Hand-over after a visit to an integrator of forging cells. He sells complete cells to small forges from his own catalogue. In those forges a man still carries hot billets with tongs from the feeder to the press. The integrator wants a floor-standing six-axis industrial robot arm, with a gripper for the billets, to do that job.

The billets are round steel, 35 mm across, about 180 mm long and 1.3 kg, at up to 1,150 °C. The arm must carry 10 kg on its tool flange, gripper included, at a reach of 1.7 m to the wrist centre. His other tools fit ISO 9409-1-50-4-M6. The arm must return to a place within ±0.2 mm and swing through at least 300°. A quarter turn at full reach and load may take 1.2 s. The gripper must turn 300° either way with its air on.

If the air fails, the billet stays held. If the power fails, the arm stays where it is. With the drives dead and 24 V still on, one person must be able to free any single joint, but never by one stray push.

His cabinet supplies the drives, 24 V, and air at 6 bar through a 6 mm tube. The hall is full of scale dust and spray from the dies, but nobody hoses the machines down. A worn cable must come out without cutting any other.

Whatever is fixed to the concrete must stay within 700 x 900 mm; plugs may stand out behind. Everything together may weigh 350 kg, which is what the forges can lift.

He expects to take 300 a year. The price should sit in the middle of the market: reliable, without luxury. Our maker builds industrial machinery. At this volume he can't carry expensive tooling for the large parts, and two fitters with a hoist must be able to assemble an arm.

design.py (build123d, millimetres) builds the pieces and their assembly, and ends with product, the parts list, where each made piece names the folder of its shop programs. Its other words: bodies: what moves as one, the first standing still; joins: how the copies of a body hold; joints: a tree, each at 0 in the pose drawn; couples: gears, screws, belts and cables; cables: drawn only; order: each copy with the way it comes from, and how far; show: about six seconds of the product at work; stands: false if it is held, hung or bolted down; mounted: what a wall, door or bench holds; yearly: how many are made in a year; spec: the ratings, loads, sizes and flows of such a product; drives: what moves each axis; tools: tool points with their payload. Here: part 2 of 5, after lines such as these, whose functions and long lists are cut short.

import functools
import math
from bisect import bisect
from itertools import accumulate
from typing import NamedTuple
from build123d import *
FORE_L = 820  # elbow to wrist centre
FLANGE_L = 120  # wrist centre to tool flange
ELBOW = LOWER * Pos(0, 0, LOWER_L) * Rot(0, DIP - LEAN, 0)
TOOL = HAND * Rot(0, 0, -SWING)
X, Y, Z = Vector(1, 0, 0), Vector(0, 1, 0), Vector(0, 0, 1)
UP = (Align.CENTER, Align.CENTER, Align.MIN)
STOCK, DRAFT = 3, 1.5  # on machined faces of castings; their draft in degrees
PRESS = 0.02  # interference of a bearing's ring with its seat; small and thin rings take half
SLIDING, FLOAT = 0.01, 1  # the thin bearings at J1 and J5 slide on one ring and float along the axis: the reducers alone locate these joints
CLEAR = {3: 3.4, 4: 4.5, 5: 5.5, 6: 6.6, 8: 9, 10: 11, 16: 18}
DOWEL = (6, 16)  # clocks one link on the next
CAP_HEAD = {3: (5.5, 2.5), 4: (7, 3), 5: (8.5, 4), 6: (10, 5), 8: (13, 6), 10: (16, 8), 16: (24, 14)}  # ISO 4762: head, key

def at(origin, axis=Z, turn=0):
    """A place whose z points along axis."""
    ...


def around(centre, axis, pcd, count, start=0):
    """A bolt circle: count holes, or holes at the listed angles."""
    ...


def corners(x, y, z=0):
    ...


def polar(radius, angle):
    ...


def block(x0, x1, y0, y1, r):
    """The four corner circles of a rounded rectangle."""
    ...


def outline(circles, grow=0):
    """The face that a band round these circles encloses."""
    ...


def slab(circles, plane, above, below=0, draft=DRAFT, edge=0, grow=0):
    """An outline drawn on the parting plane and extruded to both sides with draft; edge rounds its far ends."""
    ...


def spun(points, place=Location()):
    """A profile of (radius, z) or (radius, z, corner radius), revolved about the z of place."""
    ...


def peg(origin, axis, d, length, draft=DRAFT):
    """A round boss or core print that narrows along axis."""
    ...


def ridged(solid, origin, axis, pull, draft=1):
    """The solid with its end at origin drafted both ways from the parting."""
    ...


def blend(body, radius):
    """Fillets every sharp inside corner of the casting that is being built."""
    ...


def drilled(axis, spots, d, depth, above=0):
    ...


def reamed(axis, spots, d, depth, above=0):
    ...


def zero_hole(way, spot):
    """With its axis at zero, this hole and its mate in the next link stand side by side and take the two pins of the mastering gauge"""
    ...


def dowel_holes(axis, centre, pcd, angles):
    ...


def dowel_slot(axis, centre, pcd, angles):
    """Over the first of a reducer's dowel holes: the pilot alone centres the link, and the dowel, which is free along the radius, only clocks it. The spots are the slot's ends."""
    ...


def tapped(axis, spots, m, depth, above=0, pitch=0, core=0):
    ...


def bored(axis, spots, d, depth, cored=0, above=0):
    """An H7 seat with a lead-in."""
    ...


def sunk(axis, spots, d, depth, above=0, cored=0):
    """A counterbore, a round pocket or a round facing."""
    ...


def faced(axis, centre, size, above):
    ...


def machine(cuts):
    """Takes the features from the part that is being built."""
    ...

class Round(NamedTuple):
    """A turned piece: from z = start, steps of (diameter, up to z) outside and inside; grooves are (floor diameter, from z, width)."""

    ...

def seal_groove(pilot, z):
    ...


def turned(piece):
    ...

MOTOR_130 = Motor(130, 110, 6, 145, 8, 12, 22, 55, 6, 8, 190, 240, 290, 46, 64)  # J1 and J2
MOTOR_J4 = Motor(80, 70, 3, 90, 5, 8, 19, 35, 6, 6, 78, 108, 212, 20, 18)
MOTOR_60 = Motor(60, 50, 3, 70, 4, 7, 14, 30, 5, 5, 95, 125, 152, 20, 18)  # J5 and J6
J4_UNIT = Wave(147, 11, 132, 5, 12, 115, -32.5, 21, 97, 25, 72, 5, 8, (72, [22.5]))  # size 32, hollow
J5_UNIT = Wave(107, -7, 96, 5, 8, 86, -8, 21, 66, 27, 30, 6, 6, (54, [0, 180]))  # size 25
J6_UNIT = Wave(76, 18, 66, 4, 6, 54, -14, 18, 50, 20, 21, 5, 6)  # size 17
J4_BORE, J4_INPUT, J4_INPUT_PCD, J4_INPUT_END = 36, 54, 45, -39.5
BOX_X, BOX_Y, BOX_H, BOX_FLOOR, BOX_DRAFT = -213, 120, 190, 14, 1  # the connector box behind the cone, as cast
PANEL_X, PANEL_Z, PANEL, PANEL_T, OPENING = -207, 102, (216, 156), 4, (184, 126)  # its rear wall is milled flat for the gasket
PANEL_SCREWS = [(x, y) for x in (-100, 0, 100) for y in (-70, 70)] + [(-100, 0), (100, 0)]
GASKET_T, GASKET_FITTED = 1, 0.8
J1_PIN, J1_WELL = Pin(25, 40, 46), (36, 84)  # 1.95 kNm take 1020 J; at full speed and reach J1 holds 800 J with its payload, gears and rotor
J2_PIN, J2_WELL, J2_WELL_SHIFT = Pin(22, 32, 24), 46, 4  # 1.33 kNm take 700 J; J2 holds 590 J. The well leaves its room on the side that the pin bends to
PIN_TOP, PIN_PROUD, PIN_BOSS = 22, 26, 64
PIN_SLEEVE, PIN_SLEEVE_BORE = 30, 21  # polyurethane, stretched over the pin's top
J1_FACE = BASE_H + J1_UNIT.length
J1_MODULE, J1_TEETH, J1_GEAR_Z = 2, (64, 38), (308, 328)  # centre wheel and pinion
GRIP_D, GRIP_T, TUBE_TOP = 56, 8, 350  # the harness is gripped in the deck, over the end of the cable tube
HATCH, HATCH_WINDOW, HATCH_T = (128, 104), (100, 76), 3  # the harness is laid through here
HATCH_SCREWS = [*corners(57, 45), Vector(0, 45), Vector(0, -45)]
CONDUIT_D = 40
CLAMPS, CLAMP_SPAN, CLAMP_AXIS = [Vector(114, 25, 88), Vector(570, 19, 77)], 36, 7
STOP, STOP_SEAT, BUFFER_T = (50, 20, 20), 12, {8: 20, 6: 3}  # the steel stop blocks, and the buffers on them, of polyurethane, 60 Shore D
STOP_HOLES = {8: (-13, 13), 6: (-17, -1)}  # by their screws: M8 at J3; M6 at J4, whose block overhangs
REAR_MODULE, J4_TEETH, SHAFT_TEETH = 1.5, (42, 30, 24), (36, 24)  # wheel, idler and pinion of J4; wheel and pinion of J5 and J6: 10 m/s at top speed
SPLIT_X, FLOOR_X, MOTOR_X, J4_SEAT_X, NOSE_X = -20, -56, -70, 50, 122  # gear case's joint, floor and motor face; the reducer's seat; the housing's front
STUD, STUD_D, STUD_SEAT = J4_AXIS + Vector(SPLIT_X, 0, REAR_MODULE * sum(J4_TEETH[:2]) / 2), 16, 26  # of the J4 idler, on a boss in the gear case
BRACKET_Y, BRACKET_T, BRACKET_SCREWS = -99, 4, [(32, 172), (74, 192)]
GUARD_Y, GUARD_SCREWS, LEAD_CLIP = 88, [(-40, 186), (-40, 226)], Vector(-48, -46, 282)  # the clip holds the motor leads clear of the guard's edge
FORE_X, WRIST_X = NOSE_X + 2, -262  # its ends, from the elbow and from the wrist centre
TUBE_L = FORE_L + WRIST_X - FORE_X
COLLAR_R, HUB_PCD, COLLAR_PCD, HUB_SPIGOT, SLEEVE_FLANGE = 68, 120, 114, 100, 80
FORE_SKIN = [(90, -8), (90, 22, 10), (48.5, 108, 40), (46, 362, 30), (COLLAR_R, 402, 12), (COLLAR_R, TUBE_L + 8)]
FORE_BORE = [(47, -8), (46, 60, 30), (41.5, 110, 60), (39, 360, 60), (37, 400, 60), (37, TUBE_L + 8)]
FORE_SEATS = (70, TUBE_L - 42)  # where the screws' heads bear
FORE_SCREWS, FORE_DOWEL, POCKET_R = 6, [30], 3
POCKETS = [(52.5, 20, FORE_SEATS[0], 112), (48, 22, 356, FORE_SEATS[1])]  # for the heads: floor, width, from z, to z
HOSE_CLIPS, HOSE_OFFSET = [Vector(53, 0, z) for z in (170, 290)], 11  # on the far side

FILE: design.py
FORE_CUTS = {
    "hub screws": drilled(-Z, around((0, 0, 0), Z, HUB_PCD, FORE_SCREWS), CLEAR[8], FORE_SEATS[0] + 1),
    "wrist screws": drilled(Z, around((0, 0, TUBE_L), Z, COLLAR_PCD, FORE_SCREWS), CLEAR[6], TUBE_L - FORE_SEATS[1] + 1),
    "clip screws": tapped(X, HOSE_CLIPS, 5, 8.5),
    "rear face": faced(-Z, (0, -8, 0), (200, 220), 6),
    "hub seat": bored(-Z, [(0, 0, 0)], HUB_SPIGOT, 5, cored=93),
    "front face": faced(Z, (0, 0, TUBE_L), (160, 160), 6),
    "sleeve seat": bored(Z, [(0, 0, TUBE_L)], SLEEVE_FLANGE, 13, cored=73),
    "hub dowel": dowel_holes(-Z, (0, 0, 0), HUB_PCD, FORE_DOWEL),
    "wrist dowel": dowel_holes(Z, Z * TUBE_L, COLLAR_PCD, FORE_DOWEL),
    "J4 zero": zero_hole(X, (90, 0, 9)),
}


@functools.cache
def forearm_body():
    with BuildPart() as body:
        add(spun([(0, -8), *FORE_SKIN, (0, TUBE_L + 8)]))
        add(slab(block(-106, -70, -8, 20, 5), Plane.YZ, 6, 6, edge=2))  # lug that meets the J4 stop
        for spot in HOSE_CLIPS:
            add(peg(spot - X * 12, X, 18, 12, 5))
        add(ridged(ridged(body.part, (0, 0, -4), -Z, X), (0, 0, TUBE_L + 4), Z, X), mode=Mode.REPLACE)
        blend(body, 2)
    return body.part


def forearm_room():
    return spun([(0, -8), *FORE_BORE, (0, TUBE_L + 8)])


def make_forearm():
    with BuildPart() as arm:
        add(forearm_body())
        add(forearm_room(), mode=Mode.SUBTRACT)
        for floor, width, z0, z1 in POCKETS:
            with PolarLocations(0, FORE_SCREWS):
                add(slab(block(-width / 2, width / 2, z0, z1, POCKET_R), Plane.YZ.offset(floor), 30, draft=0), mode=Mode.SUBTRACT)
        machine(FORE_CUTS)
    return arm.part


# ---------------------------------------------------------------- wrist: fork, covers and tilt housing
SIDE_Y, GAP_Y, TILT_Y = 66, 46, 42  # the fork's sides and gap; the tilt housing's sides
CROSS_X = -134.5  # the cross shafts: this leaves each belt 1 mm of slack for its idler to take up
IDLER, IDLER_THROW = Vector(-61, 29.7), 2.5  # on a side of the fork; its eccentric post sets it this far either way
IDLER_SCREW = IDLER - X * IDLER_THROW
FORK = [(0, 0, 60), (-162, 37, 27), (-162, -37, 27)]
FORK_NECK = [(COLLAR_R, WRIST_X - 8), (COLLAR_R, -250, 5), (58, -241, 5), (46, -239, 4), (46, -194, 6), (55, -184)]
THROAT = [(-93, 44), (-175, 76)]  # between the cheeks it slopes back under the corners of the gripper's adapter, at both ends of J5
FORK_ROOM = [(-121, 22, 18), (-161, 32, 18), (-161, -32, 18), (-121, -22, 18)]  # of the mitre gears
GREASE_X, GREASE_Z = -122, 51  # the seats of its two plugs, sunk in the throat
COVER_SCREWS = [(-112, 44), (-97, 29), (-75, 0), (-97, -29), (-112, -44)]
COVER_H, COVER_WALL, COVER_PLUG, COVER_SEAT = 35, 4.5, (-36, 0), 28
COVER_GAP, COVER_GASKET_T, COVER_GASKET_W = 1, 1.5, 5.5  # the screw bosses seat on the fork and leave this gap under the rim for a sponge gasket
SLEEVE_D, SLEEVE_PCD, NECK_SLEEVE_D, NECK_PCD = 54, 63, 56, 68
SUPPORT_Y = (-64, -54)  # the near cheek's bearing
TRUNNION_PILOT, TRUNNION_PCD, MOUTH_Z = 42, 51, -85
INPUT_PILOT, INPUT_PCD, INPUT_SEAT_Z, INPUT_SCREWS = 38, 46, 61, 3  # the sleeve of the J6 input shaft; its seat lies this far under the wrist centre
MESH_SHIM = 1  # under each mitre gear's sleeve; chosen from 0.6 to 1.4 in steps of 0.1, for 0.05 to 0.15 of backlash with the back cones flush
STAY_PIN, STAY_AT = (5, 35), (10, 40)  # keeps the air union from turning: diameter, length; beside the J6 axis and toward the far side
STAY_SLOT = (STAY_PIN[0] + 0.1, 8, 5)  # its slot in the tilt housing: width, straight length from the mouth, depth
FORK_DATUMS = [Vector(-48, -SIDE_Y, -45), Vector(-165, -SIDE_Y, 45)]  # locate the fork on pins while both cheeks are bored in one clamping
FORK_CUTS = {
    "rear face": faced(-X, (WRIST_X, 0, 0), (160, 160), 6),
    "neck seat": bored(-X, [(WRIST_X, 0, 0)], NECK_SLEEVE_D, 30, cored=49),
    "neck bore": sunk(-X, [(WRIST_X + 30, 0, 0)], NECK_SLEEVE_D - 1, 54, cored=49),
    "forearm screws": tapped(-X, around((WRIST_X, 0, 0), X, COLLAR_PCD, FORE_SCREWS), 6, 17, core=26),
    "neck sleeve screws": tapped(-X, around((WRIST_X, 0, 0), X, NECK_PCD, 4, 45), 4, 12),
    **{name: cut for side, way in (("near", -Y), ("far", Y)) for name, cut in {
        f"{side} face": faced(way, way * SIDE_Y - X * 65, (280, 150), STOCK + 1),
        f"{side} sleeve seat": bored(way, [way * SIDE_Y + X * CROSS_X], SLEEVE_D, 26, cored=47),
        f"{side} sleeve screws": tapped(way, around(way * SIDE_Y + X * CROSS_X, Y, SLEEVE_PCD, 3, 180), 4, 11),
        f"{side} idler screw": tapped(way, [(at(way * SIDE_Y, way) * Pos(IDLER_SCREW)).position], 4, 11),
        f"{side} cover screws": tapped(way, [way * SIDE_Y + Vector(x, 0, z) for x, z in COVER_SCREWS], 4, 13)}.items()},
    "support bearing seat": bored(-Y, [-Y * SIDE_Y], 78 + SLIDING, SIDE_Y - GAP_Y + 1, cored=71),
    "datum holes": reamed(-Y, FORK_DATUMS, DOWEL[0], 9),
    "J5 seat": bored(Y, [Y * SIDE_Y], J5_UNIT.case, 22, cored=79),
    "J5 screws": tapped(Y, around(Y * SIDE_Y, Y, J5_UNIT.pcd, J5_UNIT.screws), J5_UNIT.screw, 12),
    "forearm dowel": dowel_holes(-X, X * WRIST_X, COLLAR_PCD, FORE_DOWEL),
    **{name: cut for port, way in (("inlet", Z), ("outlet", -Z)) for name, cut in {
        f"grease {port} face": sunk(way, [way * GREASE_Z + X * GREASE_X], 16, 0, 10),
        f"grease {port}": tapped(way, [way * GREASE_Z + X * GREASE_X], 10, 13, pitch=1)}.items()},
    "J5 zero": zero_hole(Z, (0, -56, 60.5)),
}
COVER_CUTS = {
    "bosses": faced(-Z, (-65, 0, -COVER_GAP), (280, 150), STOCK),
    "screw holes": drilled(Z, [(*p, COVER_H) for p in COVER_SCREWS], CLEAR[4], COVER_H + 1),
    "screw heads": sunk(Z, [(*p, COVER_H) for p in COVER_SCREWS], 8, COVER_H - COVER_SEAT),
    "plug head": sunk(Z, [(*COVER_PLUG, COVER_H)], 15, 2),
    "plug": tapped(Z, [(*COVER_PLUG, COVER_H - 2)], 10, 10, pitch=1),
}
TILT_CUTS = {
    "near face": faced(-Y, (0, -TILT_Y, -18), (130, 170), STOCK + 1),
    "trunnion seat": bored(-Y, [-Y * TILT_Y], TRUNNION_PILOT, 10, cored=35),
    "datum bore": bored(Y, [Y * (SIDE_Y - J5_UNIT.face)], 16, 13, above=STOCK + 3),  # bored with the J5 output's seat; the trunnion's seat is cut from it
    "gear room": sunk(-Y, [Y * (10 - TILT_Y)], TRUNNION_PILOT - 1, TILT_Y + 20),
    "trunnion screws": tapped(-Y, around(-Y * TILT_Y, Y, TRUNNION_PCD, 4, 45), 4, 11),
    "far face": faced(Y, (0, TILT_Y, -18), (130, 170), STOCK + 1),
    "J5 output seat": bored(Y, [Y * TILT_Y], J5_UNIT.output, J5_UNIT.face - SIDE_Y + TILT_Y),
    "J5 output screws": drilled(Y, around(Y * (SIDE_Y - J5_UNIT.face), Y, J5_UNIT.output_pcd, J5_UNIT.output_screws), CLEAR[6], 13),
    "mouth": faced(-Z, (0, 0, MOUTH_Z), (110, 110), 6),
    "J6 seat": bored(-Z, [(0, 0, MOUTH_Z)], J6_UNIT.case, -MOUTH_Z - INPUT_SEAT_Z, cored=31),
    "input sleeve seat": bored(-Z, [-Z * INPUT_SEAT_Z], INPUT_PILOT, INPUT_SEAT_Z - 7, cored=31),
    "input sleeve screws": tapped(-Z, around(-Z * INPUT_SEAT_Z, Z, INPUT_PCD, INPUT_SCREWS), 4, 9),
    "J6 screws": tapped(-Z, around((0, 0, MOUTH_Z), Z, J6_UNIT.pcd, J6_UNIT.screws), J6_UNIT.screw, 13),
    "J5 dowel": dowel_slot(Y, Y * (SIDE_Y - J5_UNIT.face), *J5_UNIT.dowels),
    "grease inlet": tapped(Z, [Z * 53.5], 10, 11, 2, pitch=1, core=38),
    "grease outlet": tapped(Vector(*polar(1, 150)), [(*polar(43, 150), -68)], 10, 11, 3, pitch=1, core=19),  # the grease reaches it through the input shaft's bearings
    "J5 zero": zero_hole(X, (52.5, -30, 0)),
    "J6 zero": zero_hole(Y, (0, TILT_Y, MOUTH_Z + 7)),
}


@functools.cache
def fork_body():
    with BuildPart() as body:
        add(slab(FORK, Plane.XZ, SIDE_Y + STOCK, SIDE_Y + STOCK, draft=2.5, grow=3))
        add(ridged(spun([(0, WRIST_X - 8), *FORK_NECK, (0, -184)], at((0, 0, 0), X)), (WRIST_X - 4, 0, 0), -X, Y))
        blend(body, 4)
    return body.part


@functools.cache
def fork_gap():
    with BuildPart() as gap:
        with BuildSketch(Plane.XZ):
            Polygon(*THROAT, (THROAT[1][0], 90), (90, 90), (90, -90), (THROAT[1][0], -90), *[(x, -z) for x, z in THROAT[::-1]], align=None)
        extrude(amount=GAP_Y, both=True)
        fillet([e for e in gap.edges() if abs(abs(e.center().Y) - GAP_Y) < 0.01 and e.center().X < -90 and abs(e.center().Z) < 89], 6)
        for way, name in ((Y, "J5 seat"), (-Y, "support bearing seat")):
            add(peg(way * 40, way, FORK_CUTS[name].cored + 1.5, 30))
    return gap.part


@functools.cache
def fork_room():
    with BuildPart() as room:
        add(slab(FORK_ROOM, Plane.XZ, 44, 44, edge=6))
        add(peg((WRIST_X - 6, 0, 0), X, 50, 100, 0))
        for way in (Y, -Y):
            add(peg(way * 40 + X * CROSS_X, way, 49, 30))
    return room.part


def make_wrist_fork():
    with BuildPart() as fork:
        add(fork_body())
        add([fork_gap(), fork_room()], mode=Mode.SUBTRACT)
        machine(FORK_CUTS)
    return fork.part


COVER_JOINT = Plane.XY.offset(-STOCK)


def cover_body():
    return slab(FORK, COVER_JOINT, COVER_H + STOCK, draft=2, edge=14)


def cover_room():
    with BuildPart() as room:
        add(slab(FORK, COVER_JOINT, COVER_H + STOCK - COVER_WALL, draft=2, edge=10, grow=-COVER_WALL))
        add([peg((x, y, COVER_H - 2), -Z, 13.5, COVER_H + STOCK, 2) for x, y in COVER_SCREWS], mode=Mode.SUBTRACT)
        add(peg((*COVER_PLUG, COVER_H - 2), -Z, 20, 7, 5), mode=Mode.SUBTRACT)
    return room.part


def cover_rim():
    """The band that the gasket covers."""
    with BuildSketch() as rim:
        add(outline(FORK))
        add(outline(FORK, -COVER_GASKET_W), mode=Mode.SUBTRACT)
    return rim.sketch


def make_wrist_cover():
    with BuildPart() as cover:
        add(cover_body())
        add(cover_room(), mode=Mode.SUBTRACT)
        machine(COVER_CUTS)
        extrude(cover_rim(), -COVER_GAP, mode=Mode.SUBTRACT)
    return cover.part


@functools.cache
def tilt_body():
    with BuildPart() as body:
        add(slab([(0, 0, 54)], Plane.XZ, TILT_Y + STOCK, TILT_Y + STOCK, draft=3, edge=8))
        add(ridged(spun([(0, MOUTH_Z - 8), (44, MOUTH_Z - 8), (44, -70, 20), (40, -50, 20), (40, -10), (0, -10)]), (0, 0, MOUTH_Z - 3.5), -Z, Y))
    return body.part


@functools.cache
def tilt_room():
    with BuildPart() as room:
        add(peg(Y * 27, -Y, 36, TILT_Y + STOCK + 27, 0))
        add(spun([(0, MOUTH_Z - 6), (22, MOUTH_Z - 6), (22, -INPUT_SEAT_Z - STOCK, 2), (16, -INPUT_SEAT_Z - STOCK), (15.5, -10), (0, -10)]))
    return room.part


def make_tilt_housing():
    with BuildPart() as housing:
        add(tilt_body())
        add(tilt_room(), mode=Mode.SUBTRACT)
        machine(TILT_CUTS)
        with BuildSketch(Plane.XZ.offset(-TILT_Y)):
            with Locations((STAY_AT[0], MOUTH_Z)):
                SlotCenterToCenter(2 * STAY_SLOT[1], STAY_SLOT[0], rotation=90)
        extrude(amount=STAY_SLOT[2], mode=Mode.SUBTRACT)
    return housing.part


# ---------------------------------------------------------------- gears, shafts and sleeves
# The fast spur gears are hobbed last, in steel that is tempered as sold, and nitrocarburised: no quench distorts their flanks.
BACKLASH, SHAFT_D, TUBE_D, TUBE_WALL, PIN_D = 0.1, 12, 25, 5, 3
FIT, EASY_FIT = 0.03, 0.1  # play of pilots; of the forearm's large ones
KEYWAY = {3: (1.8, 1.4), 5: (3, 2.3), 6: (3.5, 2.8)}  # DIN 6885: key width, and its depth in shaft and hub


class Gear(NamedTuple):
    module: float
    teeth: int
    span: tuple  # of the teeth, along z
    blank: Round
    bore: float = 0  # keyed, if it has a key
    key: float = 0
    cuts: dict = {}


def tip(module, teeth):
    return module * (teeth + 2)


J1_WHEEL_H, J1_WHEEL_PCD, J1_SPIGOT = J1_GEAR_Z[1] - J1_GEAR_Z[0], 84, 70
J1_WHEEL = Gear(J1_MODULE, J1_TEETH[0], (0, J1_WHEEL_H), Round(0, [(tip(J1_MODULE, J1_TEETH[0]), J1_WHEEL_H), (65, 23), (60 + PRESS, 32.5)], [(J1_SPIGOT, 4), (54, 32.5)]), cuts={
    "screw holes": drilled(Z, around((0, 0, J1_WHEEL_H), Z, J1_WHEEL_PCD, 6), CLEAR[5], J1_WHEEL_H + 1), "screw heads": sunk(Z, around((0, 0, J1_WHEEL_H), Z, J1_WHEEL_PCD, 6), 10, 6)})
J1_PINION = Gear(J1_MODULE, J1_TEETH[1], (43, 65), Round(7, [(40, 43), (tip(J1_MODULE, J1_TEETH[1]), 65)], [(MOTOR_130.shaft, 56), (30, 65)]), MOTOR_130.shaft, MOTOR_130.key)
J4_WHEEL_X, J4_WHEEL_WEB = -1, 11.5
J4_WHEEL = Gear(REAR_MODULE, J4_TEETH[0], (0, 13), Round(0, [(tip(REAR_MODULE, J4_TEETH[0]), 13), (59, 15.5)], [(J4_BORE, J4_WHEEL_WEB), (J4_INPUT, 15.5)]), cuts={
    "screw holes": drilled(-Z, around((0, 0, 0), Z, J4_INPUT_PCD, 6), CLEAR[4], J4_WHEEL_WEB + 1)})
J4_PINION = Gear(REAR_MODULE, J4_TEETH[2], (66, 82), Round(4, [(32, 66), (tip(REAR_MODULE, J4_TEETH[2]), 82)], [(MOTOR_J4.shaft, 37), (26, 82)]), MOTOR_J4.shaft, MOTOR_J4.key)
J4_IDLER_Z, J4_IDLER_L = 14, 18  # from the gear case's joint; it runs on two bearings 6001
J4_IDLER = Gear(REAR_MODULE, J4_TEETH[1], (0, J4_IDLER_L), Round(0, [(tip(REAR_MODULE, J4_TEETH[1]), J4_IDLER_L)], [(28 - PRESS / 2, 8), (25, J4_IDLER_L - 8), (28 - PRESS / 2, J4_IDLER_L)]))
IDLER_STUD = Round(-STUD_SEAT, [(STUD_D + 2 * PRESS, 0), (20, J4_IDLER_Z - 2), (16, J4_IDLER_Z), (SHAFT_D, J4_IDLER_Z + J4_IDLER_L + 2.5)], [], [(11.5, J4_IDLER_Z + J4_IDLER_L, 1.1)], 0.3)
TUBE_X, TUBE_END, SET_SCREW_Z = -32, CROSS_X - 30.5, 5  # the drive tube's ends, from the elbow and from the wrist centre

J5_WHEEL = Gear(REAR_MODULE, SHAFT_TEETH[0], (10, 22), Round(0, [(42, 10), (tip(REAR_MODULE, SHAFT_TEETH[0]), 22)], [(TUBE_D, 22)]), TUBE_D, 5, {
    "set screw": tapped(X, [(21, 0, SET_SCREW_Z)], 5, 8.5, core=9.5)})
J5_PINION = Gear(REAR_MODULE, SHAFT_TEETH[1], (47, 61), Round(4, [(28, 47), (tip(REAR_MODULE, SHAFT_TEETH[1]), 61)], [(MOTOR_60.shaft, 32), (20, 61)]), MOTOR_60.shaft, MOTOR_60.key)
J6_WHEEL_X, J6_WHEEL_PIN, THRUST_T = -52, 14, 2  # the wheel stands well off the gear case's cast floor
SHIM_T = 0.5  # chosen from 0.1 to 1 at assembly: the front ring sets the drive shaft's mitre gear, the rear one leaves the shaft 0.1 to 0.2 of end float
J6_WHEEL = Gear(REAR_MODULE, SHAFT_TEETH[0], (0, 10), Round(0, [(tip(REAR_MODULE, SHAFT_TEETH[0]), 10), (24, 18 - SHIM_T)], [(SHAFT_D, 18 - SHIM_T)]), cuts={
    "pin hole": drilled(Y, [(0, 12, J6_WHEEL_PIN)], PIN_D, 25)})
J6_PINION = Gear(REAR_MODULE, SHAFT_TEETH[1], (15, 32), Round(4, [(28, 15), (tip(REAR_MODULE, SHAFT_TEETH[1]), 32)], [(MOTOR_60.shaft, 32)]), MOTOR_60.shaft, MOTOR_60.key)


def flank(module, teeth, radius):
    """Half the angle that an involute tooth of 20 degrees fills at this radius."""
    pitch_r, press = module * teeth / 2, math.radians(20)
    roll = math.acos(min(pitch_r * math.cos(press) / radius, 1))
    return (math.pi * module / 2 - BACKLASH) / (2 * pitch_r) + math.tan(press) - press - math.tan(roll) + roll


def tooth_gap(module, teeth):
    """The gap that follows the tooth on +x."""
    pitch_r, middle = module * teeth / 2, math.pi / teeth
    point = lambda r, t: (r * math.cos(t), r * math.sin(t))
    radii = [pitch_r + module * k for k in (-0.95, -0.5, 0, 0.5, 1.1)]
    near, far = [[point(r, middle + way * (middle - flank(module, teeth, r))) for r in radii] for way in (-1, 1)]
    with BuildSketch() as gap:
        with BuildLine():
            Spline(*near)
            Line(near[-1], far[-1])
            Spline(*far)
            ThreePointArc(near[0], point(pitch_r - 1.25 * module, middle), far[0])
        make_face()
    return gap.sketch


def spur_gear(gear):
    with BuildPart() as part:
        add(turned(gear.blank))
        with BuildSketch(Plane.XY.offset(gear.span[0] - 0.1)):
            with PolarLocations(0, gear.teeth):
                add(tooth_gap(gear.module, gear.teeth))
        extrude(amount=gear.span[1] - gear.span[0] + 0.2, mode=Mode.SUBTRACT)
        if gear.key:
            Box(gear.bore / 2 + KEYWAY[gear.key][1], gear.key, 200, align=(Align.MIN, Align.CENTER, Align.CENTER), mode=Mode.SUBTRACT)
        machine(gear.cuts)
    return part.part


def make_j1_wheel():
    return spur_gear(J1_WHEEL)


def make_j1_pinion():
    return spur_gear(J1_PINION)


def make_j4_wheel():
    return spur_gear(J4_WHEEL)


def make_j4_idler():
    return spur_gear(J4_IDLER)


def make_j4_pinion():
    return spur_gear(J4_PINION)


def make_j5_wheel():
    return spur_gear(J5_WHEEL)


def make_j5_pinion():
    return spur_gear(J5_PINION)


def make_j6_wheel():
    return spur_gear(J6_WHEEL)


def make_j6_pinion():
    return spur_gear(J6_PINION)


class Mitre(NamedTuple):
    """A bought mitre gear: its apex is the origin and its hub points along z."""

    module: float
    teeth: int
    face: float
    bore: float
    hub: float
    back: float
    pin: float = 0


MITRE_TUBE, MITRE_LARGE, MITRE_SMALL = Mitre(2, 25, 10, TUBE_D, 40, 52), Mitre(2, 25, 10, SHAFT_D, 30, 40, 34.5), Mitre(1.5, 20, 7, SHAFT_D, 24, 28, 23)
MITRE_SCREW_Z = 39
CARRIER_L, TUBE_PCD, TUBE_BORE, BUSH_SEAT = 84, 60, 46, (50, 3)  # the J1 carrier, and the cable tube's screws in it
CABLE_TUBE_L = TUBE_TOP - J1_FACE + CARRIER_L
CABLE_TUBE = Round(-5, [(68, 0), (50 - FIT, CABLE_TUBE_L)], [(BUSH_SEAT[0], BUSH_SEAT[1] - 5), (TUBE_BORE, CABLE_TUBE_L)])
CABLE_TUBE_CUTS = {"screw holes": drilled(-Z, around(Z * CABLE_TUBE.start, Z, TUBE_PCD, 4, 45), CLEAR[4], 5.5)}
HUB_X = J4_SEAT_X + J4_UNIT.face
HUB_L, HUB_BEARING, HUB_SEAL, HUB_WEB = FORE_X - HUB_X, 4, 11, 19
J4_HUB = Round(-3, [(140, HUB_L), (HUB_SPIGOT - EASY_FIT, HUB_L + 4)], [(J4_UNIT.output, 0), (33, HUB_BEARING), (37 - PRESS / 2, HUB_SEAL), (40, HUB_WEB), (84, HUB_L + 4)], edge=0.8)
HUB_CUTS = {
    "output screws": drilled(Z, around((0, 0, HUB_WEB), Z, J4_UNIT.output_pcd, J4_UNIT.output_screws), CLEAR[5], HUB_WEB + 1),
    "forearm screws": tapped(Z, around((0, 0, HUB_L), Z, HUB_PCD, FORE_SCREWS), 8, 22),
    "forearm dowel": dowel_holes(Z, Z * HUB_L, HUB_PCD, FORE_DOWEL),
    "output dowel": dowel_slot(-Z, (0, 0, 0), *J4_UNIT.dowels)}
NECK_BEARING = CROSS_X - MITRE_TUBE.back - 12 - WRIST_X
NECK_O_RING, SLEEVE_O_RING, TRUNNION_O_RING = 15, 18, -3
NECK_SLEEVE = Round(-6, [(SLEEVE_FLANGE - EASY_FIT, -MESH_SHIM), (NECK_SLEEVE_D - FIT, 30), (NECK_SLEEVE_D - 3, 80.5)], [(40, NECK_BEARING), (47, 80.5)], [(49.5, NECK_BEARING + 12, 1.85), seal_groove(NECK_SLEEVE_D, NECK_O_RING)])
NECK_SLEEVE_CUTS = {"screw holes": drilled(-Z, around((0, 0, -6), Z, NECK_PCD, 4, 45), CLEAR[4], 7)}
SLEEVE_L, CROSS_BEARINGS, CROSS_SEAL, CLIP_Z = 31.5, (3, 22), 20, 30  # from the tilt housing's side, outward
SLEEVE_BORE = [(28, CROSS_BEARINGS[0] + 8), (22, CROSS_BEARINGS[1]), (28, SLEEVE_L)]  # the land between the bearings holds the lip seal that keeps the grease from the belt
CROSS_SLEEVE = Round(0, [(SLEEVE_D - FIT, SIDE_Y - TILT_Y + MESH_SHIM), (72, SLEEVE_L)], SLEEVE_BORE, [seal_groove(SLEEVE_D, SLEEVE_O_RING)])
CROSS_SLEEVE_CUTS = {"screw holes": drilled(Z, around((0, 0, SLEEVE_L), Z, SLEEVE_PCD, 3, 180), CLEAR[4], 8.5)}
TRUNNION_SEAT = 27
TRUNNION = Round(-6, [(TRUNNION_PILOT - FIT, MESH_SHIM), (58, -SUPPORT_Y[1] - TILT_Y - 1), (60 + PRESS, -SUPPORT_Y[0] - TILT_Y), (65, SLEEVE_L)], SLEEVE_BORE, [seal_groove(TRUNNION_PILOT, TRUNNION_O_RING)])
TRUNNION_CUTS = {
    "screw holes": drilled(Z, around((0, 0, SLEEVE_L), Z, TRUNNION_PCD, 4, 45), CLEAR[4], SLEEVE_L + 1),
    "screw heads": sunk(Z, around((0, 0, SLEEVE_L), Z, TRUNNION_PCD, 4, 45), 8, SLEEVE_L - TRUNNION_SEAT)}
INPUT_BEARINGS, INPUT_L, INPUT_HUB_Z = (30, 56), 65.5, 67  # from the wrist centre: the J6 input shaft's bearings, the end of their sleeve, the wave generator's hub
INPUT_SLEEVE = Round(INPUT_BEARINGS[0], [(INPUT_PILOT - FIT, INPUT_SEAT_Z + MESH_SHIM), (J6_UNIT.case - 0.5, INPUT_L)], [(28, INPUT_BEARINGS[0] + 8), (22, INPUT_BEARINGS[1]), (28 - PRESS / 2, INPUT_L)])
INPUT_SLEEVE_CUTS = {"screw holes": drilled(Z, around(Z * INPUT_L, Z, INPUT_PCD, INPUT_SCREWS), CLEAR[4], INPUT_L - INPUT_SEAT_Z)}
SHIMS = {  # outside, pilot, and the screws that pass through
    "Neck shim": (SLEEVE_FLANGE - 1, NECK_SLEEVE_D, NECK_SLEEVE_CUTS), "Cross shim": (72, SLEEVE_D, CROSS_SLEEVE_CUTS),
    "Trunnion shim": (59, TRUNNION_PILOT, TRUNNION_CUTS), "Input shim": (J6_UNIT.case - 0.5, INPUT_PILOT, INPUT_SLEEVE_CUTS)}
LOAD_RING, TILT_WALL = (40, 16, 4), 9  # spreads the load of the J5 output's screws on the casting: outside, bore, thickness; the wall under it
PULLEY_Y, PULLEY_BORE, PULLEY_WEB, PULLEY_KEY, PULLEY_WASHER = 75, 10, 14, (3, 10), (15, 4.3, 0, 1.25)
PULLEY_KEY_Y, SHAFT_END = PULLEY_Y + PULLEY_WEB / 2, PULLEY_Y + PULLEY_WEB - 0.5
ROLLER, POST_FOOT, POST_SEAT = (15, 35, 15.9), 11, 18  # the idler's bearing: bore, outside, width; its height over the fork; the seat of its screw
POST_H = POST_FOOT + ROLLER[2]
IDLER_POST = Round(0, [(18, POST_FOOT), (ROLLER[0] + PRESS / 2, POST_H)])
POST_CUTS = {
    "screw hole": drilled(Z, [(-IDLER_THROW, 0, POST_H)], CLEAR[4], POST_H + 1),
    "screw head": sunk(Z, [(-IDLER_THROW, 0, POST_H)], 7.5, POST_H - POST_SEAT),
    "hole for a setting pin": drilled(Z, [(4.2, 0, POST_H)], 3, 6)}
J5_CROSS, J6_CROSS = [Round(gear.back - 11, [(SHAFT_D - 0.01, gear.back), (16, TILT_Y + CROSS_BEARINGS[0]), (SHAFT_D, PULLEY_Y), (PULLEY_BORE, SHAFT_END)], [], [(11.5, TILT_Y + CLIP_Z, 1.1)], 0.3) for gear in (MITRE_LARGE, MITRE_SMALL)]
J5_CROSS_CUTS, J6_CROSS_CUTS = [{"pin hole": drilled(Y, [(0, SHAFT_D / 2, gear.pin)], PIN_D, SHAFT_D + 1), "end screw": tapped(Z, [Z * SHAFT_END], 4, 10)} for gear in (MITRE_LARGE, MITRE_SMALL)]
INPUT_KEY_Z, INPUT_END, INPUT_HUB_D = INPUT_HUB_Z + PULLEY_WEB / 2, INPUT_HUB_Z + PULLEY_WEB - 0.5, 22
INPUT_SHAFT = Round(MITRE_SMALL.back - 11, [(SHAFT_D - 0.01, MITRE_SMALL.back), (16, INPUT_BEARINGS[0]), (SHAFT_D + PRESS / 2, INPUT_BEARINGS[0] + 8), (SHAFT_D, INPUT_HUB_Z), (PULLEY_BORE, INPUT_END)], [], [(11.5, INPUT_BEARINGS[1] + 8, 1.1)], 0.3)
INPUT_SHAFT_CUTS = {"pin hole": J6_CROSS_CUTS["pin hole"], "end screw": tapped(Z, [Z * INPUT_END], 4, 10)}
DRIVE_TUBE_L = FORE_L + TUBE_END - TUBE_X
TUBE_KEYS, KEY_L, NEEDLE = (9, DRIVE_TUBE_L - 9), 14, (16, 10)  # HK1210: outside, length
TUBE_NOSE = (24, 2)  # the taper that leads the tube through its seals and the bearing in the J4 hub: diameter, length; a foil sleeve covers the keyway meanwhile
TUBE_GROOVE = (24, DRIVE_TUBE_L + WRIST_X + NECK_BEARING - TUBE_END - 1.3, 1.3)
TUBE_SEAL = 3  # behind the rear needle bearing: it keeps the elbow's oil from the wrist's grease
TUBE_CUTS = {f"{end} needle seat": reamed(way, [(0, 0, z)], NEEDLE[0] - 1.5 * PRESS, NEEDLE[1] + 1 + more) for end, way, z, more in (("rear", -Z, 0, TUBE_SEAL), ("front", Z, DRIVE_TUBE_L, 0))}
SHAFT_X = FLOOR_X - 8
DRIVE_SHAFT_L = FORE_L + CROSS_X - 12 - SHAFT_X
SHAFT_CUTS = {"pin holes": drilled(Y, [(0, SHAFT_D / 2, x - SHAFT_X) for x in (J6_WHEEL_X + J6_WHEEL_PIN, FORE_L + CROSS_X - MITRE_SMALL.pin)], PIN_D, SHAFT_D + 1)}
# ISO 9409-1-50-4-M6: outside 63 h8, recess 31.5 H7 and 6 deep to the screw heads, four M6 and a 6 H7 on a circle of 50
ISO_D, ISO_RECESS, ISO_PCD, FLANGE_WEB = 63, 31.5, 50, 4
FLANGE_T = FLANGE_L + MOUTH_Z - J6_UNIT.face
TOOL_FLANGE = Round(-3, [(10 - FIT, 0), (ISO_D, FLANGE_T)], [(0, FLANGE_WEB), (ISO_RECESS, FLANGE_T)])
FLANGE_NOSE, AIR_MOUTH = 1.2, 4.8  # the union's seals pass over a lead-in of this length, and over the countersunk mouth of the zero hole
AIR_BORE, AIR_WAY, AIR_O_RING = 4.5, Vector(0, -24), 5  # the air's way down through flange and adapter into the gripper, and the bore of the O-ring at each joint
FLANGE_CUTS = {
    "output screws": drilled(Z, around((0, 0, FLANGE_WEB), Z, J6_UNIT.output_pcd, J6_UNIT.output_screws), CLEAR[5], FLANGE_WEB + 1),
    "tool screws": tapped(Z, around((0, 0, FLANGE_T), Z, ISO_PCD, 4, 45), 6, FLANGE_T + 2),
    "tool dowel": reamed(Z, [(ISO_PCD / 2, 0, FLANGE_T)], 6, 8),
    "air way": drilled(Z, [AIR_WAY + Z * FLANGE_T], AIR_BORE, 10)}
AIR_Z = FLANGE_T / 2
FLANGE_ZERO = {"J6 zero": zero_hole(-Y, (0, -ISO_D / 2, AIR_Z))}  # it also leads the air from the union to the air way; the gauge's pin reaches it through the union's port
# The air union rides on the flange's rim and stands still with the tilt housing: a groove between two X-rings feeds the flange at every angle of J6
UNION_PLAY, UNION_FLOAT, UNION_LUG_R, STAY_DEPTH = 0.08, 0.2, 6, 10  # on the flange; to the reducer and to the adapter; round the stay pin; the pin's pressed length
UNION_Z = (J6_UNIT.front - J6_UNIT.face + UNION_FLOAT, FLANGE_T - UNION_FLOAT)
X_CORD, X_GROOVE, AIR_GROOVE = 1.78, (66.2, 2), (67, 4.15)  # X-rings AS568-037; each groove's floor and width
X_RINGS_Z, AIR_FITTING = (AIR_Z - 4.5, AIR_Z + 4.5), (7, 6, 10, 16)  # the union's fitting: thread and its length, body and its height
UNION = Round(UNION_Z[0], [(J6_UNIT.flange, UNION_Z[1])], [(ISO_D + UNION_PLAY, UNION_Z[1])],
              [(floor, z - width / 2, width) for (floor, width), z in ((X_GROOVE, X_RINGS_Z[0]), (X_GROOVE, X_RINGS_Z[1]), (AIR_GROOVE, AIR_Z))])
UNION_OUTLINE = [(0, 0, J6_UNIT.flange / 2), *[(side * STAY_AT[0], -STAY_AT[1], UNION_LUG_R) for side in (-1, 1)]]
UNION_PORT = Vector(0, -STAY_AT[1] - UNION_LUG_R, AIR_Z)
UNION_CUTS = {
    "stay pin": reamed(-Z, [(STAY_AT[0], -STAY_AT[1], UNION_Z[0])], STAY_PIN[0] - PRESS, STAY_DEPTH + 1),
    "port": tapped(-Y, [UNION_PORT], AIR_FITTING[0], AIR_FITTING[1] + 2, pitch=1, core=AIR_FITTING[1] + 4.5),
    "air way": drilled(-Y, [UNION_PORT], AIR_BORE, -UNION_PORT.Y - ISO_D / 2)}


def lathe_piece(piece, cuts):
    with BuildPart() as part:
        add(turned(piece))
        machine(cuts)
    return part.part


def make_cable_tube():
    return lathe_piece(CABLE_TUBE, CABLE_TUBE_CUTS)


def make_j4_hub():
    return lathe_piece(J4_HUB, HUB_CUTS)


def make_neck_sleeve():
    return lathe_piece(NECK_SLEEVE, NECK_SLEEVE_CUTS)


def make_cross_sleeve():
    return lathe_piece(CROSS_SLEEVE, CROSS_SLEEVE_CUTS)


def make_trunnion():
    return lathe_piece(TRUNNION, TRUNNION_CUTS)


def make_input_sleeve():
    return lathe_piece(INPUT_SLEEVE, INPUT_SLEEVE_CUTS)


def make_shim(name):
    outside, pilot, cuts = SHIMS[name]
    with BuildPart() as shim:
        with BuildSketch():
            Circle(outside / 2)
            Circle(pilot / 2 + 0.1, mode=Mode.SUBTRACT)
            with Locations(*[(spot.X, spot.Y) for spot in cuts["screw holes"].spots]):
                Circle(CLEAR[4] / 2, mode=Mode.SUBTRACT)
        extrude(amount=MESH_SHIM)
    return shim.part


def make_load_ring():
    with BuildPart() as washer:
        with BuildSketch():
            Circle(LOAD_RING[0] / 2)
            Circle(LOAD_RING[1] / 2, mode=Mode.SUBTRACT)
            with PolarLocations(J5_UNIT.output_pcd / 2, J5_UNIT.output_screws):
                Circle(CLEAR[6] / 2, mode=Mode.SUBTRACT)
        extrude(amount=LOAD_RING[2])
    return washer.part


def key_seat(d, width, z):
    """Where a parallel key lies, on the +x side of a shaft."""
    return Plane((d / 2 - KEYWAY[width][0], 0, z), x_dir=Z, z_dir=X).location


def keyed_shaft(piece, cuts, key_z):
    with BuildPart() as shaft:
        add(lathe_piece(piece, cuts))
        add(key_seat(PULLEY_BORE, PULLEY_KEY[0], key_z) * make_key(PULLEY_KEY[0] - PRESS, PULLEY_KEY[1]), mode=Mode.SUBTRACT)  # P9
    return shaft.part


def make_j5_cross_shaft():
    return keyed_shaft(J5_CROSS, J5_CROSS_CUTS, PULLEY_KEY_Y)


def make_j6_cross_shaft():
    return keyed_shaft(J6_CROSS, J6_CROSS_CUTS, PULLEY_KEY_Y)


def make_j6_input_shaft():
    return keyed_shaft(INPUT_SHAFT, INPUT_SHAFT_CUTS, INPUT_KEY_Z)


def make_idler_post():
    return lathe_piece(IDLER_POST, POST_CUTS)


def make_idler_stud():
    return turned(IDLER_STUD)


def make_tool_flange():
    with BuildPart() as flange:
        add(lathe_piece(TOOL_FLANGE, FLANGE_CUTS | FLANGE_ZERO))
        add(spun([(ISO_D / 2, FLANGE_T - FLANGE_NOSE), (ISO_D / 2, FLANGE_T), (ISO_D / 2 - TOOL_FLANGE.edge, FLANGE_T)]), mode=Mode.SUBTRACT)
        add(spun([(0, -AIR_MOUTH / 2), (AIR_MOUTH, AIR_MOUTH / 2), (0, AIR_MOUTH / 2)], FLANGE_ZERO["J6 zero"].places()[0]), mode=Mode.SUBTRACT)
    return flange.part


def make_air_union():
    with BuildPart() as union:
        with BuildSketch(Plane.XY.offset(UNION_Z[0])):
            add(outline(UNION_OUTLINE))
        extrude(amount=UNION_Z[1] - UNION_Z[0])
        with BuildSketch(Plane.XZ):
            Polygon((0, UNION_Z[0]), *UNION.sides()[1], (0, UNION_Z[1]), align=None)
            for floor, z, width in UNION.grooves:
                with Locations((0, z)):
                    Rectangle(floor / 2, width, align=Align.MIN)
        revolve(axis=Axis.Z, mode=Mode.SUBTRACT)
        machine(UNION_CUTS)
    return union.part


def make_drive_tube():
    with BuildPart() as tube:
        add(turned(Round(0, [(TUBE_D, DRIVE_TUBE_L)], [(TUBE_D - 2 * TUBE_WALL, DRIVE_TUBE_L)], [TUBE_GROOVE], 0.2)))
        add(spun([(TUBE_NOSE[0] / 2, 0), (TUBE_D / 2, 0), (TUBE_D / 2, TUBE_NOSE[1])]), mode=Mode.SUBTRACT)
        with BuildSketch(Plane.YZ.offset(TUBE_D / 2 - KEYWAY[5][0])):
            with Locations(*[(0, z) for z in TUBE_KEYS]):
                SlotOverall(KEY_L, 5, rotation=90)
        extrude(amount=5, mode=Mode.SUBTRACT)
        machine(TUBE_CUTS)
    return tube.part


def make_drive_shaft():
    return lathe_piece(Round(0, [(SHAFT_D, DRIVE_SHAFT_L)], edge=0.2), SHAFT_CUTS)


# ---------------------------------------------------------------- stops, sheet metal and cable hardware
STOP_CUTS = {m: {
    "screw holes": drilled(Z, [(x, 0, STOP[2]) for x in holes], CLEAR[m], STOP[2] + 1),
    "screw heads": sunk(Z, [(x, 0, STOP[2]) for x in holes], CAP_HEAD[m][0] + 1, STOP[2] - STOP_SEAT)} for m, holes in STOP_HOLES.items()}
STOP_CUTS[8]["dowel"] = reamed(Z, [(0, 0, STOP[2])], 8, STOP[2] + 1)
NOSE_W, NOSE_L = 8, 16  # of the J4 block, between its two buffers
STOP_PIN = Round(-J1_PIN.well - J1_PIN.seat, [(J1_PIN.d + PRESS, 0), (PIN_TOP + PRESS, PIN_PROUD)], edge=1)
J2_STOP_PIN = Round(-J2_PIN.well - J2_PIN.seat, [(J2_PIN.d + PRESS, PIN_PROUD)], edge=1)
STOP_PIN_CUTS = {"puller thread": tapped(Z, [Z * PIN_PROUD], 8, 12)}
CONNECTORS, CONNECTOR_HOLE, CONNECTOR_SCREWS = [(68, 8), (16, 8)], (35, 65), (16, 41.5)  # size 10B rectangular connectors: power, signal
AIR_INLET, PANEL_EARTH = (-50, -54), (82, -52)  # the air enters under the service lid, clear of the connectors' levers
BOARD_AT, BOARD, BOARD_T, BOARD_HOLES, STANDOFF_L = (-50, 10), (70, 100), 1.6, (30, 45), 25
BOARD_R, BOARD_PLUGS = 3, [(28, 20), (28, -18)]  # on its back: eight poles from the cabinet, seven in a shroud to the motors
SHROUD_PEG, SHROUD_PEG_D = (3.4, -13.4), 1.45  # the hole that takes the shrouded header one way round only, from its middle
WINDOW, LID, LID_T, LID_SCREWS, CELL_SCREW = (48, 76), (76, 104), 3, (31, 28), (-3, 0)  # the service lid
CELL, CELL_OFFSET, CELL_PLUG, CELL_FOOT, BACKUP_PLUG = (14.5, 50), 15, (-1, -31), 2, (4, -44)
BUTTONS, BUTTON_H, LAMP = [*[(x, y) for x in (-14, 14) for y in (24, 6, -12)], (-14, -30)], 7, (0, 35)  # under the lid: the brakes of J1 to J6, and the enable button that is held with them
POST, POST_AT = (25, 12, 110), (4, -48)  # carries the harness clip
POST_FIXINGS = [(POST_AT[0] + x, POST_AT[1]) for x in (-7, 7)]
POST_TAPS = {"foot": tapped(-Z, [(x, 0, 0) for x in (-7, 7)], 5, 12), "clip screw": tapped(Y, [(0, POST[1] / 2, POST[2] - 8)], 6, POST[1] + 2)}
POWER_D, HYBRID_D, ENCODER_D = 13, 11, 6  # 4 x 2.5 + 2 x 0.75 mm2, screened; 4 x 0.75 mm2, a brake pair and three screened pairs; three screened pairs
LINES = {"J4": HYBRID_D, "J3": HYBRID_D, "J1 encoder": ENCODER_D, "J1": POWER_D, "J2 encoder": ENCODER_D, "J2": POWER_D, "J5": HYBRID_D, "J6": HYBRID_D}  # the leads of the harness, as they lie round the air tube
GRIP_R, GRIP_SQUEEZE, GRIP_SLIT, GRIP_WEB, AIR_D = 16, 0.5, 0.5, 2, 6
GRIP_HOLES = {**{line: polar(GRIP_R, 160 + 360 * (run - (d + GRIP_WEB) / 2) / sum(v + GRIP_WEB for v in LINES.values())) for (line, d), run in zip(LINES.items(), accumulate(v + GRIP_WEB for v in LINES.values()))}, "air": (0, 0)}
PANEL_CUTS = {
    "connector screws": tapped(Z, [p + Vector(*c, PANEL_T) for c in CONNECTORS for p in corners(*CONNECTOR_SCREWS)], 4, PANEL_T + 1.5),
    "lid screws": tapped(Z, [p + Vector(*BOARD_AT, PANEL_T) for p in corners(*LID_SCREWS)], 4, PANEL_T + 1.5),
    "standoff holes": drilled(Z, [p + Vector(*BOARD_AT, PANEL_T) for p in corners(*BOARD_HOLES)], 4.2, PANEL_T + 1),
    "post screws": drilled(Z, [(*p, PANEL_T) for p in POST_FIXINGS], CLEAR[5], PANEL_T + 1),
    "earth screw": tapped(-Z, [(*PANEL_EARTH, 0)], 4, PANEL_T + 1.5),
    "air inlet": tapped(Z, [(*AIR_INLET, PANEL_T)], 12, PANEL_T + 2, pitch=1)}
LID_CUTS = {"cell clip screw": tapped(-Z, [(*CELL_SCREW, 0)], 3, LID_T + 1.5)}
RATING_PLATE = (96, 78, 0.8)
RATING_AT = Pos(0, -BOX_Y, -STOCK) * Rot(-BOX_DRAFT, 0, 0) * Plane((-147, 0, 138), x_dir=X, z_dir=-Y).location
SHEET_T, SHEET_R = 1.5, 1.5
GUARD_X, GUARD_Z, GUARD_FLOOR_Y = (-285, -74, -26), (99, 165, 277), 64  # rear edge, end of the trough, end of the sides; floor, knee and top
GUARD_TAB_Z, GUARD_HOLE, GUARD_HOLE_D = 172, Vector(-100, 0, GUARD_Z[0]), 25
GUARD_CLIP, GUARD_CLIP_SIZE = Vector(GUARD_X[0] - SHEET_R, -42, 190), (24, 20)  # on the back wall, for the three leads that go on below the motors: bore, offset
LEAD_CLIP_TURN, LEAD_CLIP_SIZE, TRIM = -118, (27, 23), (110, 1.5, 7)  # the trim covers the near edge where the leads cross it: length, wall, leg
JUNCTION_ANGLE, JUNCTION, JUNCTION_H, JUNCTION_FLOOR_T, JUNCTION_ROOM = 22, (0, 58, -34, 82), 64, 4, (10, 54, -24, 72)
BRACKET_AT = ELBOW * Plane.XZ.offset(-BRACKET_Y).location
JUNCTION_ON = Pos(100, 238) * Rot(0, 0, JUNCTION_ANGLE)
JUNCTION_SCREWS, JUNCTION_LID_SCREWS = [(x, y) for x in (20, 44) for y in (-14, 34)], [(x, y) for x in (18, 50) for y in (-29, 77)]
JUNCTION_IN, JUNCTION_AIR = Vector(0, -2, 32), Vector(0, 50.5, 9.5)
SOCKETS = {"J4": Vector(0, 63, 24), "J3": Vector(0, 63, 50), "J5": Vector(0, 38, 50), "J6": Vector(0, 38, 24)}  # the plug break of the upper motors' leads
SOCKET_L, SOCKET_BACK, PLUG_L = 14, 12, 50  # outside and inside the wall; to the plug's far end
BRACKET_AIR = (30, JUNCTION_AIR.Y)  # the air elbow in the box
JUNCTION_CUTS = {
    "floor screws": drilled(Z, [(*p, JUNCTION_FLOOR_T) for p in JUNCTION_SCREWS], CLEAR[5], JUNCTION_FLOOR_T + 1),
    "air elbow": drilled(Z, [(*BRACKET_AIR, JUNCTION_FLOOR_T)], 20, JUNCTION_FLOOR_T + 1),
    "lid screws": tapped(Z, [(*p, JUNCTION_H) for p in JUNCTION_LID_SCREWS], 4, 10),
    "conduit": tapped(-X, [JUNCTION_IN], 36, JUNCTION_ROOM[0] + 4, pitch=2, core=JUNCTION_ROOM[0] + 8),
    "air tube": drilled(-X, [JUNCTION_AIR], 6.2, JUNCTION_ROOM[0] + 1),
    "sockets": tapped(-X, list(SOCKETS.values()), 16, JUNCTION_ROOM[0] + 8, pitch=1.5, core=JUNCTION_ROOM[0] + 11)}
BRACKET_DENT = (135, 185, -25)  # the forearm's stop lug passes under it
BRACKET = [(24, 160, 8), (62, 160, 10), BRACKET_DENT, *[(*tuple((JUNCTION_ON * Pos(x, y)).position)[:2], 6) for x, y in ((52, -28), (52, 76), (6, 76))], (24, 186, 8)]
BRACKET_NOTCH = [tuple((JUNCTION_ON * Pos(x, y)).position)[:2] for x, y in ((0, 90), (0, 16), (-110, 16), (-110, 90))]
BRACKET_CUTS = {
    "screws": tapped(Z, [(JUNCTION_ON * Pos(*p, BRACKET_T)).position for p in JUNCTION_SCREWS], 5, BRACKET_T + 1.5),
    "air elbow": tapped(Z, [(JUNCTION_ON * Pos(*BRACKET_AIR, BRACKET_T)).position], 12, BRACKET_T + 2, pitch=1)}
CLAMP_W, CLAMP_FOOT, CLAMP_WALL, CLAMP_RIB = 30, 3.5, 3.5, (1.5, 2)  # the rib sits in a corrugation of the conduit: width, height


def make_stop_pin():
    return lathe_piece(STOP_PIN, STOP_PIN_CUTS)


def make_j2_stop_pin():
    return lathe_piece(J2_STOP_PIN, STOP_PIN_CUTS)


def make_pin_sleeve():
    with BuildPart() as sleeve:
        with BuildSketch():
            Circle(PIN_SLEEVE / 2)
            Circle(PIN_SLEEVE_BORE / 2, mode=Mode.SUBTRACT)
        extrude(amount=PIN_PROUD)
    return sleeve.part


def make_stop_block():
    with BuildPart() as stop:
        Box(*STOP, align=UP)
        machine(STOP_CUTS[8])
    return stop.part


def make_j4_stop_block():
    shoulder = STOP[0] / 2 - NOSE_L - 1
    half = [(-STOP[0] / 2, STOP[1] / 2), (shoulder - 1, STOP[1] / 2), (shoulder - 1, NOSE_W / 2), (STOP[0] / 2, NOSE_W / 2)]
    with BuildPart() as stop:
        with BuildSketch() as plan:
            Polygon(*[(x, -y) for x, y in half], *half[::-1], align=None)
            fillet(plan.vertices(), 2)
        extrude(amount=STOP[2])
        machine(STOP_CUTS[6])
    return stop.part


def make_j3_buffer():
    with BuildPart() as buffer:
        Box(STOP[2], STOP[1], BUFFER_T[8], align=UP)
    return buffer.part


def make_j4_buffer():
    with BuildPart() as buffer:
        Box(NOSE_L - 2, STOP[2], BUFFER_T[6], align=UP)
    return buffer.part


def make_harness_post():
    with BuildPart() as post:
        Box(*POST, align=UP)
        machine(POST_TAPS)
    return post.part


def make_harness_grip():
    """Each lead is laid into its hole through a slit. The deck, or the clip, squeezes the slits shut and the rubber onto the leads."""
    with BuildPart() as grip:
        with BuildSketch():
            Circle(GRIP_D / 2 + GRIP_SQUEEZE)
            for line, spot in GRIP_HOLES.items():
                with Locations(spot):
                    Circle(LINES.get(line, AIR_D) / 2, mode=Mode.SUBTRACT)
                    if line in LINES:
                        Rectangle(GRIP_D / 2, GRIP_SLIT, math.degrees(math.atan2(spot[1], spot[0])), (Align.MIN, Align.CENTER), mode=Mode.SUBTRACT)
        extrude(amount=GRIP_T / 2, both=True)
    return grip.part


def hatch_outline():
    with BuildSketch() as flat:
        RectangleRounded(*HATCH, 7)
        with Locations(*HATCH_SCREWS):
            Circle(CLEAR[4] / 2, mode=Mode.SUBTRACT)
    return flat.sketch


def make_hatch_cover():
    with BuildPart() as cover:
        extrude(hatch_outline(), HATCH_T)
    return cover.part


def make_hatch_gasket():
    with BuildPart() as gasket:
        with BuildSketch():
            add(hatch_outline())
            RectangleRounded(*HATCH_WINDOW, 10, mode=Mode.SUBTRACT)
        extrude(amount=GASKET_T)
    return gasket.part

def panel_outline(*windows):
    with BuildSketch() as flat:
        RectangleRounded(*PANEL, 6)
        with Locations(*PANEL_SCREWS):
            Circle(CLEAR[5] / 2, mode=Mode.SUBTRACT)
        for centre, size in windows:
            with Locations(centre):
                RectangleRounded(*size, 3, mode=Mode.SUBTRACT)
    return flat.sketch


def make_connector_panel():
    with BuildPart() as panel:
        extrude(panel_outline((BOARD_AT, WINDOW), *[(c, CONNECTOR_HOLE) for c in CONNECTORS]), PANEL_T)
        machine(PANEL_CUTS)
    return panel.part


def make_panel_gasket():
    with BuildPart() as gasket:
        extrude(panel_outline(((0, 0), OPENING)), GASKET_T)
    return gasket.part


def lid_outline():
    with BuildSketch() as flat:
        RectangleRounded(*LID, 5)
        with Locations(*corners(*LID_SCREWS)):
            Circle(CLEAR[4] / 2, mode=Mode.SUBTRACT)
    return flat.sketch


def make_service_lid():
    with BuildPart() as lid:
        extrude(lid_outline(), LID_T)
        machine(LID_CUTS)
    return lid.part


def make_lid_gasket():
    with BuildPart() as gasket:
        with BuildSketch():
            add(lid_outline())
            RectangleRounded(*WINDOW, 3, mode=Mode.SUBTRACT)
        extrude(amount=GASKET_T)
    return gasket.part


def make_rating_plate():
    with BuildPart() as plate:
        with BuildSketch():
            RectangleRounded(*RATING_PLATE[:2], 3)
        extrude(amount=RATING_PLATE[2])
    return plate.part


def make_cover_gasket():
    with BuildPart() as gasket:
        extrude(cover_rim(), COVER_GASKET_T)
    return gasket.part


def guard_line(out):
    """The guard's section, out from its inside face."""
    (floor, knee, top), slope = GUARD_Z, math.atan2(GUARD_Z[1] - GUARD_Z[0], GUARD_Y - GUARD_FLOOR_Y)
    half = [(GUARD_Y + out, top), (GUARD_Y + out, knee - out * math.tan(math.pi / 4 - slope / 2)), (GUARD_FLOOR_Y + out * math.tan(slope / 2), floor - out)]
    return half + [(-y, z) for y, z in half[::-1]]


GUARD_HINGE_Y = GUARD_FLOOR_Y - 4
GUARD_BACK = [(GUARD_HINGE_Y, GUARD_Z[0] + SHEET_R), (GUARD_HINGE_Y, GUARD_Z[0] + 6), (GUARD_FLOOR_Y + 3, GUARD_Z[0] + 6), (GUARD_Y + 1, GUARD_Z[1]), (GUARD_Y + 1, GUARD_Z[2])]


def make_motor_guard():
    with BuildPart() as guard:
        with BuildSketch(Plane.YZ.offset(GUARD_X[0])):
            with BuildLine():
                FilletPolyline(*guard_line(0), radius=SHEET_R)
                FilletPolyline(*guard_line(SHEET_T), radius=SHEET_R + SHEET_T)
                for k in (0, -1):
                    Line(guard_line(0)[k], guard_line(SHEET_T)[k])
            make_face()
        extrude(amount=GUARD_X[2] - GUARD_X[0])
        with Locations((GUARD_X[1], 0, GUARD_TAB_Z)):  # only the sides reach on, over the gear case
            Box(100, 200, 100, align=(Align.MIN, Align.CENTER, Align.MAX), mode=Mode.SUBTRACT)
        with BuildSketch(Plane.XZ):  # the back wall folds up from the floor
            with Locations((GUARD_X[0], GUARD_Z[0] + SHEET_R)):
                Circle(SHEET_R + SHEET_T)
                Circle(SHEET_R, mode=Mode.SUBTRACT)
                Rectangle(10, 10, align=Align.MAX, mode=Mode.INTERSECT)
        extrude(amount=GUARD_HINGE_Y, both=True)
        with BuildSketch(Plane.YZ.offset(GUARD_X[0] - SHEET_R - SHEET_T)):
            Polygon(*GUARD_BACK, *[(-y, z) for y, z in GUARD_BACK[::-1]], align=None)
        extrude(amount=SHEET_T)
        with BuildSketch(Plane.XZ):
            with Locations(*GUARD_SCREWS):
                Circle(CLEAR[5] / 2)
        extrude(amount=100, both=True, mode=Mode.SUBTRACT)
        with Locations(GUARD_HOLE):  # for the J3 lead
            Cylinder(GUARD_HOLE_D / 2, 10, mode=Mode.SUBTRACT)
        with Locations(at(GUARD_CLIP, X)):
            Cylinder(CLEAR[5] / 2, 10, mode=Mode.SUBTRACT)
    return guard.part


def make_conduit_bracket():
    with BuildPart() as bracket:
        with BuildSketch():
            add(outline(BRACKET))
            Polygon(*BRACKET_NOTCH[::-1], align=None, mode=Mode.SUBTRACT)
            with Locations(*BRACKET_SCREWS):
                Circle(CLEAR[6] / 2, mode=Mode.SUBTRACT)
        extrude(amount=BRACKET_T)
        machine(BRACKET_CUTS)
    return bracket.part


def make_junction_box():
    """The conduit ends here, and its four leads end in sockets that look back to the guard."""
    with BuildPart() as box:
        extrude(outline(block(*JUNCTION, 3)), JUNCTION_H)
        extrude(Plane.XY.offset(JUNCTION_FLOOR_T) * outline(block(*JUNCTION_ROOM, 10)), JUNCTION_H, mode=Mode.SUBTRACT)
        machine(JUNCTION_CUTS)
    return box.part


def junction_outline():
    with BuildSketch() as flat:
        add(outline(block(*JUNCTION, 3)))
        with Locations(*JUNCTION_LID_SCREWS):
            Circle(CLEAR[4] / 2, mode=Mode.SUBTRACT)
    return flat.sketch


def make_junction_lid():
    with BuildPart() as lid:
        extrude(junction_outline(), LID_T)
    return lid.part


def make_junction_gasket():
    with BuildPart() as gasket:
        with BuildSketch():
            add(junction_outline())
            add(outline(block(*JUNCTION_ROOM, 10)), mode=Mode.SUBTRACT)
        extrude(amount=GASKET_T)
    return gasket.part


def arch(r, length):
    with BuildPart() as way:
        with BuildSketch(Plane.YZ):
            with BuildLine():
                Polyline((r, CLAMP_AXIS), (r + 0.3, 0), (-r - 0.3, 0), (-r, CLAMP_AXIS))
                ThreePointArc((-r, CLAMP_AXIS), (0, CLAMP_AXIS + r), (r, CLAMP_AXIS))
            make_face()
        extrude(amount=length / 2, both=True)
    return way.part


def clamp_room():
    """The conduit's way under the clamp."""
    with BuildPart() as room:
        add(arch(CONDUIT_D / 2, CLAMP_W + 50))
        with BuildSketch():
            Rectangle(CLAMP_RIB[0], 2 * CONDUIT_D)
        extrude(amount=CONDUIT_D, taper=-0.6, mode=Mode.SUBTRACT)
        add(arch(CONDUIT_D / 2 - CLAMP_RIB[1], 2 * CLAMP_RIB[0]))
    return room.part


def make_conduit_clamp():
    r, end = CONDUIT_D / 2 + CLAMP_WALL, CLAMP_SPAN + 10
    with BuildPart() as clamp:
        with BuildSketch(Plane.YZ) as side:
            with BuildLine():
                half = [(r, CLAMP_AXIS), (r + 0.1, CLAMP_FOOT), (end + 1, CLAMP_FOOT), (end + 1, 0)]
                Polyline(*half, *[(-y, z) for y, z in half[::-1]])
                ThreePointArc((-r, CLAMP_AXIS), (0, CLAMP_AXIS + r), (r, CLAMP_AXIS))
            make_face()
            fillet([v for v in side.vertices() if abs(v.Y - CLAMP_FOOT) < 0.1 and abs(v.X) < end], 1)
        extrude(amount=CLAMP_W, both=True)
        add(slab(block(-CLAMP_W / 2, CLAMP_W / 2, -end, end, 5), Plane.XY, 2 * r), mode=Mode.INTERSECT)
        add(clamp_room(), mode=Mode.SUBTRACT)
        machine({"screw holes": drilled(Z, [(0, s * CLAMP_SPAN, CLAMP_FOOT) for s in (1, -1)], CLEAR[6], CLAMP_FOOT)})
    return clamp.part


def make_brake_release_board():
    with BuildPart() as board:
        with BuildSketch():
            RectangleRounded(*BOARD, BOARD_R)
            with Locations(*corners(*BOARD_HOLES)):
                Circle(1.6, mode=Mode.SUBTRACT)
            with Locations(Vector(BOARD_PLUGS[1]) + SHROUD_PEG):
                Circle(SHROUD_PEG_D / 2, mode=Mode.SUBTRACT)
        extrude(amount=BOARD_T)
    return board.part


# ---------------------------------------------------------------- gripper: z down the tool, from the flange
HAND_DOWN = TOOL * at((0, 0, -FLANGE_L), -Z)
ADAPTER, ADAPTER_R, ADAPTER_PILOT, ADAPTER_SEAT = (74, 120, 12), 8, 4, 5.5
GRIPPER_SCREWS, GRIPPER_Z, RAIL_W = (26, 48), (ADAPTER[2], 92, 112), 32  # top of the body, top and foot of the rail
MASTER_Y, MASTER_Z, TANG_Y, STROKE = (6, 36), (94, 130, 172), (6, 26), 12
FINGER, FINGER_Z, FINGER_HOLES = (20, 22), (132, 352), (142, 162, 322, 342)
JAW_Y, JAW_SHANK, JAW_HEAD, JAW_Z = (11, 33), 36, 58, (312, 400, 442)
TONGUE = (12, 2)  # on the master jaw; it locates the finger
SLIDE_X, SLIDE_Z, SLIDE_L, SLIDE_WEB = (3, 19), (68, 88), 84, 8  # each master jaw's slide in the body takes the moment of its long finger
BILLET_D, BILLET_X, BILLET_Z = 35, (-28, 150), 421
VEE = BILLET_D / 2 * math.sqrt(2)
